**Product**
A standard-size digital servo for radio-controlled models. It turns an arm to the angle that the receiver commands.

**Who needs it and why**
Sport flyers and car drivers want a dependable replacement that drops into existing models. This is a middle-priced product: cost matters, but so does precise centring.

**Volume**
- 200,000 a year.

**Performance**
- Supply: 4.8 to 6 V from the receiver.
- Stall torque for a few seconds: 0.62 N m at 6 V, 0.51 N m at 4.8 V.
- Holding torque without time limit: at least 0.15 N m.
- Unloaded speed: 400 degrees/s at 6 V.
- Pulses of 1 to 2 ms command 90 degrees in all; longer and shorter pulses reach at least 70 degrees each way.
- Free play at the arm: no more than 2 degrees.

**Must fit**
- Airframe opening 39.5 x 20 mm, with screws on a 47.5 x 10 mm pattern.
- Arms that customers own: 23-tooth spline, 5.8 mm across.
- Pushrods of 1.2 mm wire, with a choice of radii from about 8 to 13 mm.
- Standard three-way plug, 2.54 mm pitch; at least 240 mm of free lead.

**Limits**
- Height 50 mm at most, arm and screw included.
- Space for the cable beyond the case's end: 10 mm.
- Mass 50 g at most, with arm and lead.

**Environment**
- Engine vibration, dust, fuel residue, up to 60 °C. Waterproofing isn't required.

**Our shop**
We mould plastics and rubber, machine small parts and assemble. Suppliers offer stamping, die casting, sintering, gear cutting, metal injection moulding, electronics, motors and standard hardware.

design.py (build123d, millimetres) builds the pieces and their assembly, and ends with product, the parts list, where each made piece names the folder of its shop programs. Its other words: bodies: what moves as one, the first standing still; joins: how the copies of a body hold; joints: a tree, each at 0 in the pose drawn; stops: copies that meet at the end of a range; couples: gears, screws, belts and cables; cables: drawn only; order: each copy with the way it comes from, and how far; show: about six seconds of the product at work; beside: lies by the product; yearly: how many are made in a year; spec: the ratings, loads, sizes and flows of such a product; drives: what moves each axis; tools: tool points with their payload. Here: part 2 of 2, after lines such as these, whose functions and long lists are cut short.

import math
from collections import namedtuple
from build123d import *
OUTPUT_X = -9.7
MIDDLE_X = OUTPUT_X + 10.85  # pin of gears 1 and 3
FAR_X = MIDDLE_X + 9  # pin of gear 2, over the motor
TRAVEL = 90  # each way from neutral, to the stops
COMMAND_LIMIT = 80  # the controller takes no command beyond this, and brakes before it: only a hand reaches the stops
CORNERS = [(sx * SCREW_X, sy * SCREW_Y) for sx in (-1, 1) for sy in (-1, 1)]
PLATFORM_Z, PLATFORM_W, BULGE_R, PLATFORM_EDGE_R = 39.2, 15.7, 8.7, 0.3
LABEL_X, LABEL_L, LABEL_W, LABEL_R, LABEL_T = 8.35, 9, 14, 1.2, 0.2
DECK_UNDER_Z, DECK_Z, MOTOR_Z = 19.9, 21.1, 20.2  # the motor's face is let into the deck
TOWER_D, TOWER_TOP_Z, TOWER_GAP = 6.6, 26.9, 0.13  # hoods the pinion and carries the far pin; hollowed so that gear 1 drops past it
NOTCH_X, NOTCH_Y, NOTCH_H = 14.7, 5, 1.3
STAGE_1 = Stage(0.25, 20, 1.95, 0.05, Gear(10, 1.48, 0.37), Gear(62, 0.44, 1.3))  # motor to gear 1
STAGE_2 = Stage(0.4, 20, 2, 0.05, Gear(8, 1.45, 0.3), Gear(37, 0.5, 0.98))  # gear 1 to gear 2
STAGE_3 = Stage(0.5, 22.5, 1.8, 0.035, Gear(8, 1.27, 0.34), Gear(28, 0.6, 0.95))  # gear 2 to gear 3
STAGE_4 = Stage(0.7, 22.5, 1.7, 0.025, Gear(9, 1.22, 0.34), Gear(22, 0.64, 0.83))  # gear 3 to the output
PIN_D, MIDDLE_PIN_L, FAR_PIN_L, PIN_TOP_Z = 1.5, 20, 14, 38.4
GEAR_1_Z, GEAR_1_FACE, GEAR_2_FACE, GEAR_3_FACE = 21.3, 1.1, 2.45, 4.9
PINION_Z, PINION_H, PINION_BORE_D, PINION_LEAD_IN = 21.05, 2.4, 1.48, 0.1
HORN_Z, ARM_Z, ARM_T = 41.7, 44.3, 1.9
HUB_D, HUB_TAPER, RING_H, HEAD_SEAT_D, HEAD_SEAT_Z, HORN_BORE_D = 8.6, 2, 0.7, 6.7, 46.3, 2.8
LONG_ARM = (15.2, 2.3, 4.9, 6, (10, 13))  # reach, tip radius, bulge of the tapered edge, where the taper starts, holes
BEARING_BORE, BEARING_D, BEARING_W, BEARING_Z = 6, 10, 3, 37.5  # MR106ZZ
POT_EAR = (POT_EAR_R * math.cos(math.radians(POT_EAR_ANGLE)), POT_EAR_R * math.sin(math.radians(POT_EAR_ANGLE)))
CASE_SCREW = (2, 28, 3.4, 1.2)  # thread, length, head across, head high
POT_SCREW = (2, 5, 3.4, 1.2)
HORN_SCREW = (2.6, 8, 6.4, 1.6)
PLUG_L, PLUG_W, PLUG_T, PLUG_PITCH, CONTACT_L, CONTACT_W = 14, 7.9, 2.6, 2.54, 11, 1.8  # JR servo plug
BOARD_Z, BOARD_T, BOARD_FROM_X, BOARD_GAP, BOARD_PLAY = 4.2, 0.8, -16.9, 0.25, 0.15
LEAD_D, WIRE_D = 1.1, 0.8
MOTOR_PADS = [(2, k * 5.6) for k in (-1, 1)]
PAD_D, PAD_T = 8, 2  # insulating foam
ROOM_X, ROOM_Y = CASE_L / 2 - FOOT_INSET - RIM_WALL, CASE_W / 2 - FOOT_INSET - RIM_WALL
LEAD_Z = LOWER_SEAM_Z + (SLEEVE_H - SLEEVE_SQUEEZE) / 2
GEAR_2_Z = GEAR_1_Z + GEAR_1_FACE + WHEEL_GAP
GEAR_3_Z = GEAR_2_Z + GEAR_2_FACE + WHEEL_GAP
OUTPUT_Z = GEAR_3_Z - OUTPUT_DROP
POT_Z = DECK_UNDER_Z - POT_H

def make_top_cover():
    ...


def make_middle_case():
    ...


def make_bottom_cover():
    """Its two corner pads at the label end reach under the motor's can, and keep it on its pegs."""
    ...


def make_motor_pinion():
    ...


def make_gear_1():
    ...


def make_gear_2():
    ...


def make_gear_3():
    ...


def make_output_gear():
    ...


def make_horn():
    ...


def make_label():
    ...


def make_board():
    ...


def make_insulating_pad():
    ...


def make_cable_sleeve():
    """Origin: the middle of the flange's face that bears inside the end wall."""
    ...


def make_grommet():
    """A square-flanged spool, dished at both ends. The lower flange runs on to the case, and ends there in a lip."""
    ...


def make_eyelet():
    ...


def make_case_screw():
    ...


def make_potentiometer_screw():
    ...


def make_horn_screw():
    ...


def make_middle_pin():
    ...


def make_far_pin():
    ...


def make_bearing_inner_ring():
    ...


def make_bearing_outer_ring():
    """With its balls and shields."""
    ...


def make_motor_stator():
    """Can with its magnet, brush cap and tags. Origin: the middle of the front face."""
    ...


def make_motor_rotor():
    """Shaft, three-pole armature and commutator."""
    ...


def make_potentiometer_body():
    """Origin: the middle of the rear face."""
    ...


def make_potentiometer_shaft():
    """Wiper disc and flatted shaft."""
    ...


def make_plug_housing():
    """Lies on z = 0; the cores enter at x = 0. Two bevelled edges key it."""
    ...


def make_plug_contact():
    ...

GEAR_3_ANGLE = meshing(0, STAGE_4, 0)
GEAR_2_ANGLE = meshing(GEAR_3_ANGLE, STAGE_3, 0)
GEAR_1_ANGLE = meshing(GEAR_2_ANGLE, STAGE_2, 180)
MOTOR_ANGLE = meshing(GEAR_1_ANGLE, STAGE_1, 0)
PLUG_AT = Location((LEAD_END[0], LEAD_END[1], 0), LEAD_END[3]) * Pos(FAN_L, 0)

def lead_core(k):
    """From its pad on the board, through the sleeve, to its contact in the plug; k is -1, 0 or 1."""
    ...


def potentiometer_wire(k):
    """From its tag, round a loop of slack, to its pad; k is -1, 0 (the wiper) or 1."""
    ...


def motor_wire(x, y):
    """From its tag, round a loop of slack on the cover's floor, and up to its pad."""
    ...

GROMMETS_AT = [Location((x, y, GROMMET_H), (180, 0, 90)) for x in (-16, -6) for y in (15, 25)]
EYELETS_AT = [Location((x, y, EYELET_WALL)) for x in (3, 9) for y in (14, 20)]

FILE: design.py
if __name__ == "__main__":
    case_screw, grommet, eyelet, contact = make_case_screw(), make_grommet(), make_eyelet(), make_plug_contact()
    assembly = Compound(children=[
        Location() * make_middle_case(),  # Middle case-1
        Location() * make_top_cover(),  # Top cover-1
        Location() * make_bottom_cover(),  # Bottom cover-1
        *[Location((x, y, NOTCH_H), (180, 0, 0)) * case_screw for x, y in CORNERS],  # Case screw
        Location((LABEL_X, 0, PLATFORM_Z - LABEL_T)) * make_label(),  # Label-1
        Location((FAR_X, 0, MOTOR_Z)) * make_motor_stator(),  # Motor stator-1
        Location((FAR_X, 0, MOTOR_Z)) * make_motor_rotor(),  # Motor rotor-1
        Location((FAR_X, 0, PINION_Z), MOTOR_ANGLE) * make_motor_pinion(),  # Motor pinion-1
        Location((MIDDLE_X, 0, PIN_TOP_Z - MIDDLE_PIN_L)) * make_middle_pin(),  # Middle pin-1
        Location((FAR_X, 0, PIN_TOP_Z - FAR_PIN_L)) * make_far_pin(),  # Far pin-1
        Location((MIDDLE_X, 0, GEAR_1_Z), GEAR_1_ANGLE) * make_gear_1(),  # First gear-1
        Location((FAR_X, 0, GEAR_2_Z), GEAR_2_ANGLE) * make_gear_2(),  # Second gear-1
        Location((MIDDLE_X, 0, GEAR_3_Z), GEAR_3_ANGLE) * make_gear_3(),  # Third gear-1
        Location((OUTPUT_X, 0, OUTPUT_Z)) * make_output_gear(),  # Output gear-1
        Location((OUTPUT_X, 0, BEARING_Z)) * make_bearing_inner_ring(),  # Bearing inner ring-1
        Location((OUTPUT_X, 0, BEARING_Z)) * make_bearing_outer_ring(),  # Bearing outer ring-1
        Location((OUTPUT_X, 0, HORN_Z)) * make_horn(),  # Horn-1
        Location((OUTPUT_X, 0, HEAD_SEAT_Z), 20) * make_horn_screw(),  # Horn screw-1
        Location((OUTPUT_X, 0, POT_Z)) * make_potentiometer_body(),  # Potentiometer body-1
        Location((OUTPUT_X, 0, POT_Z)) * make_potentiometer_shaft(),  # Potentiometer shaft-1
        Location((OUTPUT_X + POT_EAR[0], POT_EAR[1], POT_Z), (180, 0, 0)) * make_potentiometer_screw(),  # Potentiometer screw-1
        Location((OUTPUT_X, 0, POT_Z - PAD_T)) * make_insulating_pad(),  # Insulating pad-1
        Location((0, 0, BOARD_Z)) * make_board(),  # Board-1
        Location((-ROOM_X + 0.05, 0, LEAD_Z)) * make_cable_sleeve(),  # Cable sleeve-1
        PLUG_AT * make_plug_housing(),  # Plug housing-1
        *[PLUG_AT * Pos(PLUG_L - 0.8 - CONTACT_L, k * PLUG_PITCH, PLUG_T / 2) * contact for k in (-1, 0, 1)],  # Plug contact
        *[at * grommet for at in GROMMETS_AT],  # Mounting grommet
        *[at * eyelet for at in EYELETS_AT],  # Eyelet
    ])


def tapping(sizes):
    return [{"male": True, "d": sizes[0], "pitch": -0.35 * sizes[0], "from": [0, 0, 0], "to": [0, 0, -sizes[1]]}]


def hinge(name, x, z, **more):
    return {"name": name, "type": "hinge", "on": "case", "moves": name, "at": [x, 0, z], "axis": [0, 0, 1], **more}


def couple(follows, drive, stage, between):
    return {"follows": follows, "drive": drive, "ratio": -stage.wheel.teeth / stage.pinion.teeth, "between": between}


ABOVE, BELOW = [0, 0, 1], [0, 0, -1]
CASE_FINISH, GEAR_FINISH = "#1d1d1f plastic", "white plastic"
MOTOR = "brushed DC motor 15.5 x 18, three-pole ferrite, two locating holes, 6 V, 18300 rpm, stall 4.3 mN m at 1.7 A"
POTENTIOMETER = "servo potentiometer 12 mm, 5k linear, 220 deg, flatted 3 mm shaft"
BEARING = "ball bearing MR106ZZ 6 x 10 x 3"
PLUG = "JR servo plug, 3-way, 2.54 mm, with gold-plated crimp sockets, 3 A"
STALL_TORQUE = 0.68  # N m at 6 V; 0.54 at 4.8 V
LOOSE_PARTS = [f"{name}-{k + 1}" for name in ("Mounting grommet", "Eyelet") for k in range(4)]

product = {
    "name": "Digital RC servo, standard size",
    "yearly": 200000,
    "pieces": {
        "Middle case": {"folder": "middle_case", "material": "PA6-GF30", "finish": CASE_FINISH},
        "Top cover": {"folder": "top_cover", "material": "PA6-GF30", "finish": CASE_FINISH},
        "Bottom cover": {"folder": "bottom_cover", "material": "PA6-GF30", "finish": CASE_FINISH},
        "Label": {"folder": "label", "material": "PET", "finish": "#55585b plastic"},
        "Motor pinion": {"folder": "motor_pinion", "material": "brass C360", "finish": "brass"},
        "First gear": {"folder": "first_gear", "material": "acetal (POM)", "finish": GEAR_FINISH},
        "Second gear": {"folder": "second_gear", "material": "PA6-GF30", "finish": GEAR_FINISH},
        "Third gear": {"folder": "third_gear", "material": "PA6-GF30", "finish": GEAR_FINISH},
        "Output gear": {"folder": "output_gear", "material": "PA6-GF30", "finish": "#6b6d70 plastic"},
        "Horn": {"folder": "horn", "material": "PA6", "finish": "#e6e4e0 plastic"},
        "Board": {"folder": "board", "material": "FR4", "finish": "green plastic"},
        "Insulating pad": {"folder": "insulating_pad", "material": "foam", "finish": "dark grey foam"},
        "Cable sleeve": {"folder": "cable_sleeve", "material": "rubber NBR", "finish": "black rubber"},
        "Mounting grommet": {"folder": "mounting_grommet", "material": "rubber NBR", "finish": "black rubber"},
        "Motor stator": {"bought": MOTOR, "material": "steel", "finish": "zinc steel", "grams": 11},
        "Motor rotor": {"bought": MOTOR, "material": "steel", "finish": "steel", "grams": 4.8},
        "Potentiometer body": {"bought": POTENTIOMETER, "material": "steel", "finish": "zinc steel", "grams": 1.3},
        "Potentiometer shaft": {"bought": POTENTIOMETER, "material": "brass", "finish": "nickel", "grams": 0.7},
        "Bearing inner ring": {"bought": BEARING, "material": "bearing steel 100Cr6", "finish": "steel", "grams": 0.25},
        "Bearing outer ring": {"bought": BEARING, "material": "bearing steel 100Cr6", "finish": "steel", "grams": 0.45},
        "Middle pin": {"bought": "hardened dowel pin 1.5 m6 x 20, steel", "material": "bearing steel 100Cr6", "finish": "steel", "grams": 0.28},
        "Far pin": {"bought": "hardened dowel pin 1.5 m6 x 14, steel, ISO 8734", "material": "bearing steel 100Cr6", "finish": "steel", "grams": 0.2},
        "Case screw": {"bought": "thread-forming screw 2 x 28, small pan head, cross recess", "material": "steel", "finish": "zinc steel", "grams": 0.6, "threads": tapping(CASE_SCREW)},
        "Potentiometer screw": {"bought": "thread-forming screw 2 x 5, small pan head, cross recess", "material": "steel", "finish": "zinc steel", "grams": 0.15, "threads": tapping(POT_SCREW)},
        "Horn screw": {"bought": "thread-forming screw 2.6 x 8, truss head, cross recess", "material": "steel", "finish": "blackened steel", "grams": 0.55, "threads": tapping(HORN_SCREW)},
        "Eyelet": {"bought": "brass eyelet 3 x 0.3 x 4, flange 5", "material": "brass C260", "finish": "brass", "grams": 0.12},
        "Plug housing": {"bought": PLUG, "material": "PA6", "finish": "black plastic", "grams": 0.2},
        "Plug contact": {"bought": PLUG, "material": "phosphor bronze", "finish": "brass", "grams": 0.08},
    },
    "bodies": {
        "case": ["Middle case-1"],
        "output": ["Output gear-1", "Horn-1", "Horn screw-1", "Bearing inner ring-1", "Potentiometer shaft-1"],  # the shaft is keyed by its flats, between the slot's ribs
        "third gear": ["Third gear-1"],
        "second gear": ["Second gear-1"],
        "first gear": ["First gear-1"],
        "motor": ["Motor rotor-1", "Motor pinion-1"],
    },
    "joins": [
        ["Motor pinion-1", "Motor rotor-1", "press"],
        ["Motor stator-1", "Middle case-1", "glue"],  # a dab against rattling; the pegs take the torque
        ["Middle pin-1", "Middle case-1", "press"],
        ["Far pin-1", "Middle case-1", "press"],
        ["Bearing outer ring-1", "Top cover-1", "press"],
        ["Horn-1", "Output gear-1", "press"],
        ["Label-1", "Top cover-1", "glue"],
        ["Insulating pad-1", "Potentiometer body-1", "glue"],
    ],
    "joints": [
        hinge("output", OUTPUT_X, BEARING_Z, range=[-TRAVEL, TRAVEL]),  # stop to stop; pulses of 1 to 2 ms command the middle half, and none more than COMMAND_LIMIT
        hinge("third gear", MIDDLE_X, GEAR_3_Z),
        hinge("second gear", FAR_X, TOWER_TOP_Z),
        hinge("first gear", MIDDLE_X, GEAR_1_Z),
        hinge("motor", FAR_X, MOTOR_Z),
    ],
    "stops": [{"joint": "output", "at": side * TRAVEL, "between": ["Output gear-1", "Top cover-1"]} for side in (-1, 1)],
    "couples": [
        couple("third gear", "output", STAGE_4, ["Third gear-1", "Output gear-1"]),
        couple("second gear", "third gear", STAGE_3, ["Second gear-1", "Third gear-1"]),
        couple("first gear", "second gear", STAGE_2, ["First gear-1", "Second gear-1"]),
        couple("motor", "first gear", STAGE_1, ["Motor pinion-1", "First gear-1"]),
    ],
    # 4.3 mN m x 245 x 65 % = 0.68 N m; 18300 rpm / 245 = 448 degrees a second, before the gears' friction.
    "drives": [{"joint": "output", "by": ["Motor stator-1", "Motor rotor-1"], "rated": 0.54, "peak": STALL_TORQUE, "speed": 448, "brake": False}],
    "tools": [{"on": "Horn-1", "at": [OUTPUT_X, LONG_ARM[4][-1], ARM_Z + ARM_T], "payload_kg": 4}],
    # Supply: 4.8 to 6 V from the receiver, 1.7 A at stall, by the red and brown cores to J1; the orange core brings the pulse to U1.
    # 3.3 V, 10 mA: from the regulator U2, for the controller U1 and the potentiometer.
    # Motor: H-bridge Q1 to Q4 (4 A), by two wires from the pads M1; U1 reads its current at the shunts R7 and R8.
    # Potentiometer: by three wires from the pads RV1, its wiper to U1's converter. The resonator Y1 times the pulse.
    "cables": [
        *[{"d": LEAD_D, "finish": f"{colour} plastic", "through": lead_core(k)} for k, colour in ((-1, "#4a2a1c"), (0, "#c0281e"), (1, "#e87a28"))],
        *[{"d": WIRE_D, "finish": f"{colour} plastic", "through": potentiometer_wire(k)} for k, colour in ((-1, "green"), (0, "yellow"), (1, "red"))],
        *[{"d": WIRE_D, "finish": f"{colour} plastic", "through": motor_wire(*pad)} for pad, colour in zip(MOTOR_PADS, ("#4a2a1c", "#e87a28"))],
    ],
    "order": [
        {"put": ["Middle case-1"]},
        {"put": ["Middle pin-1", "Far pin-1"], "from": ABOVE, "travel": 10},  # pressed to the floors of their seats
        {"group": "motor", "steps": [{"put": ["Motor stator-1", "Motor rotor-1"]}, {"put": ["Motor pinion-1"], "from": ABOVE, "travel": 5}]},
        # Motor, potentiometer and lead are soldered to the board on the bench, and run there. Nothing is soldered in the case:
        # they go in one by one on their slack wires, while the board lies beside it.
        {"put": ["Potentiometer body-1", "Potentiometer shaft-1"], "from": BELOW, "travel": 32},
        {"put": ["Potentiometer screw-1"], "from": BELOW, "travel": 22},
        {"put": ["Insulating pad-1"], "from": BELOW, "travel": 16},
        {"put": ["@motor"], "from": BELOW, "travel": 25},
        {"put": ["Board-1"], "from": BELOW, "travel": 8},
        {"put": ["Cable sleeve-1"], "from": BELOW, "travel": 6},  # already threaded on the lead
        {"put": ["Bottom cover-1"], "from": BELOW, "travel": 6},  # the case is turned over onto it
        {"put": ["First gear-1"], "from": ABOVE, "travel": 19},  # the gears go in greased
        {"put": ["Second gear-1"], "from": ABOVE, "travel": 18},
        {"put": ["Output gear-1"], "from": ABOVE, "travel": 16},
        {"put": ["Third gear-1"], "from": ABOVE, "travel": 22},
        {"group": "cover", "steps": [{"put": ["Top cover-1"]}, {"put": ["Bearing inner ring-1", "Bearing outer ring-1"], "from": BELOW, "travel": 18}]},  # pressed by its outer ring
        {"put": ["@cover"], "from": ABOVE, "travel": 23},
        {"put": [f"Case screw-{k + 1}" for k in range(4)], "from": BELOW, "travel": 31},
        {"put": ["Label-1"], "from": ABOVE, "travel": 8},
        # The final test holds the spline at neutral and at 45 degrees, and stores both readings of the potentiometer in U1, through the lead.
        {"put": ["Horn-1"], "from": ABOVE, "travel": 6},
        {"put": ["Horn screw-1"], "from": ABOVE, "travel": 10},
        {"put": ["Plug housing-1", "Plug contact-1", "Plug contact-2", "Plug contact-3"], "from": ABOVE, "travel": 5},  # bought crimped to the lead
        {"put": LOOSE_PARTS, "from": ABOVE, "travel": 7},
    ],
    "beside": LOOSE_PARTS,
    "show": [{"move": {"output": angle}, "seconds": seconds} for angle, seconds in ((45, 0.7), (-45, 1), (COMMAND_LIMIT, 1.4), (-COMMAND_LIMIT, 1.8), (0, 1.1))],
    "spec": {
        "grams": 44,
        "volts": 6,
        "loads": [{"joint": "output", "newton_metres": STALL_TORQUE}],
    },
}
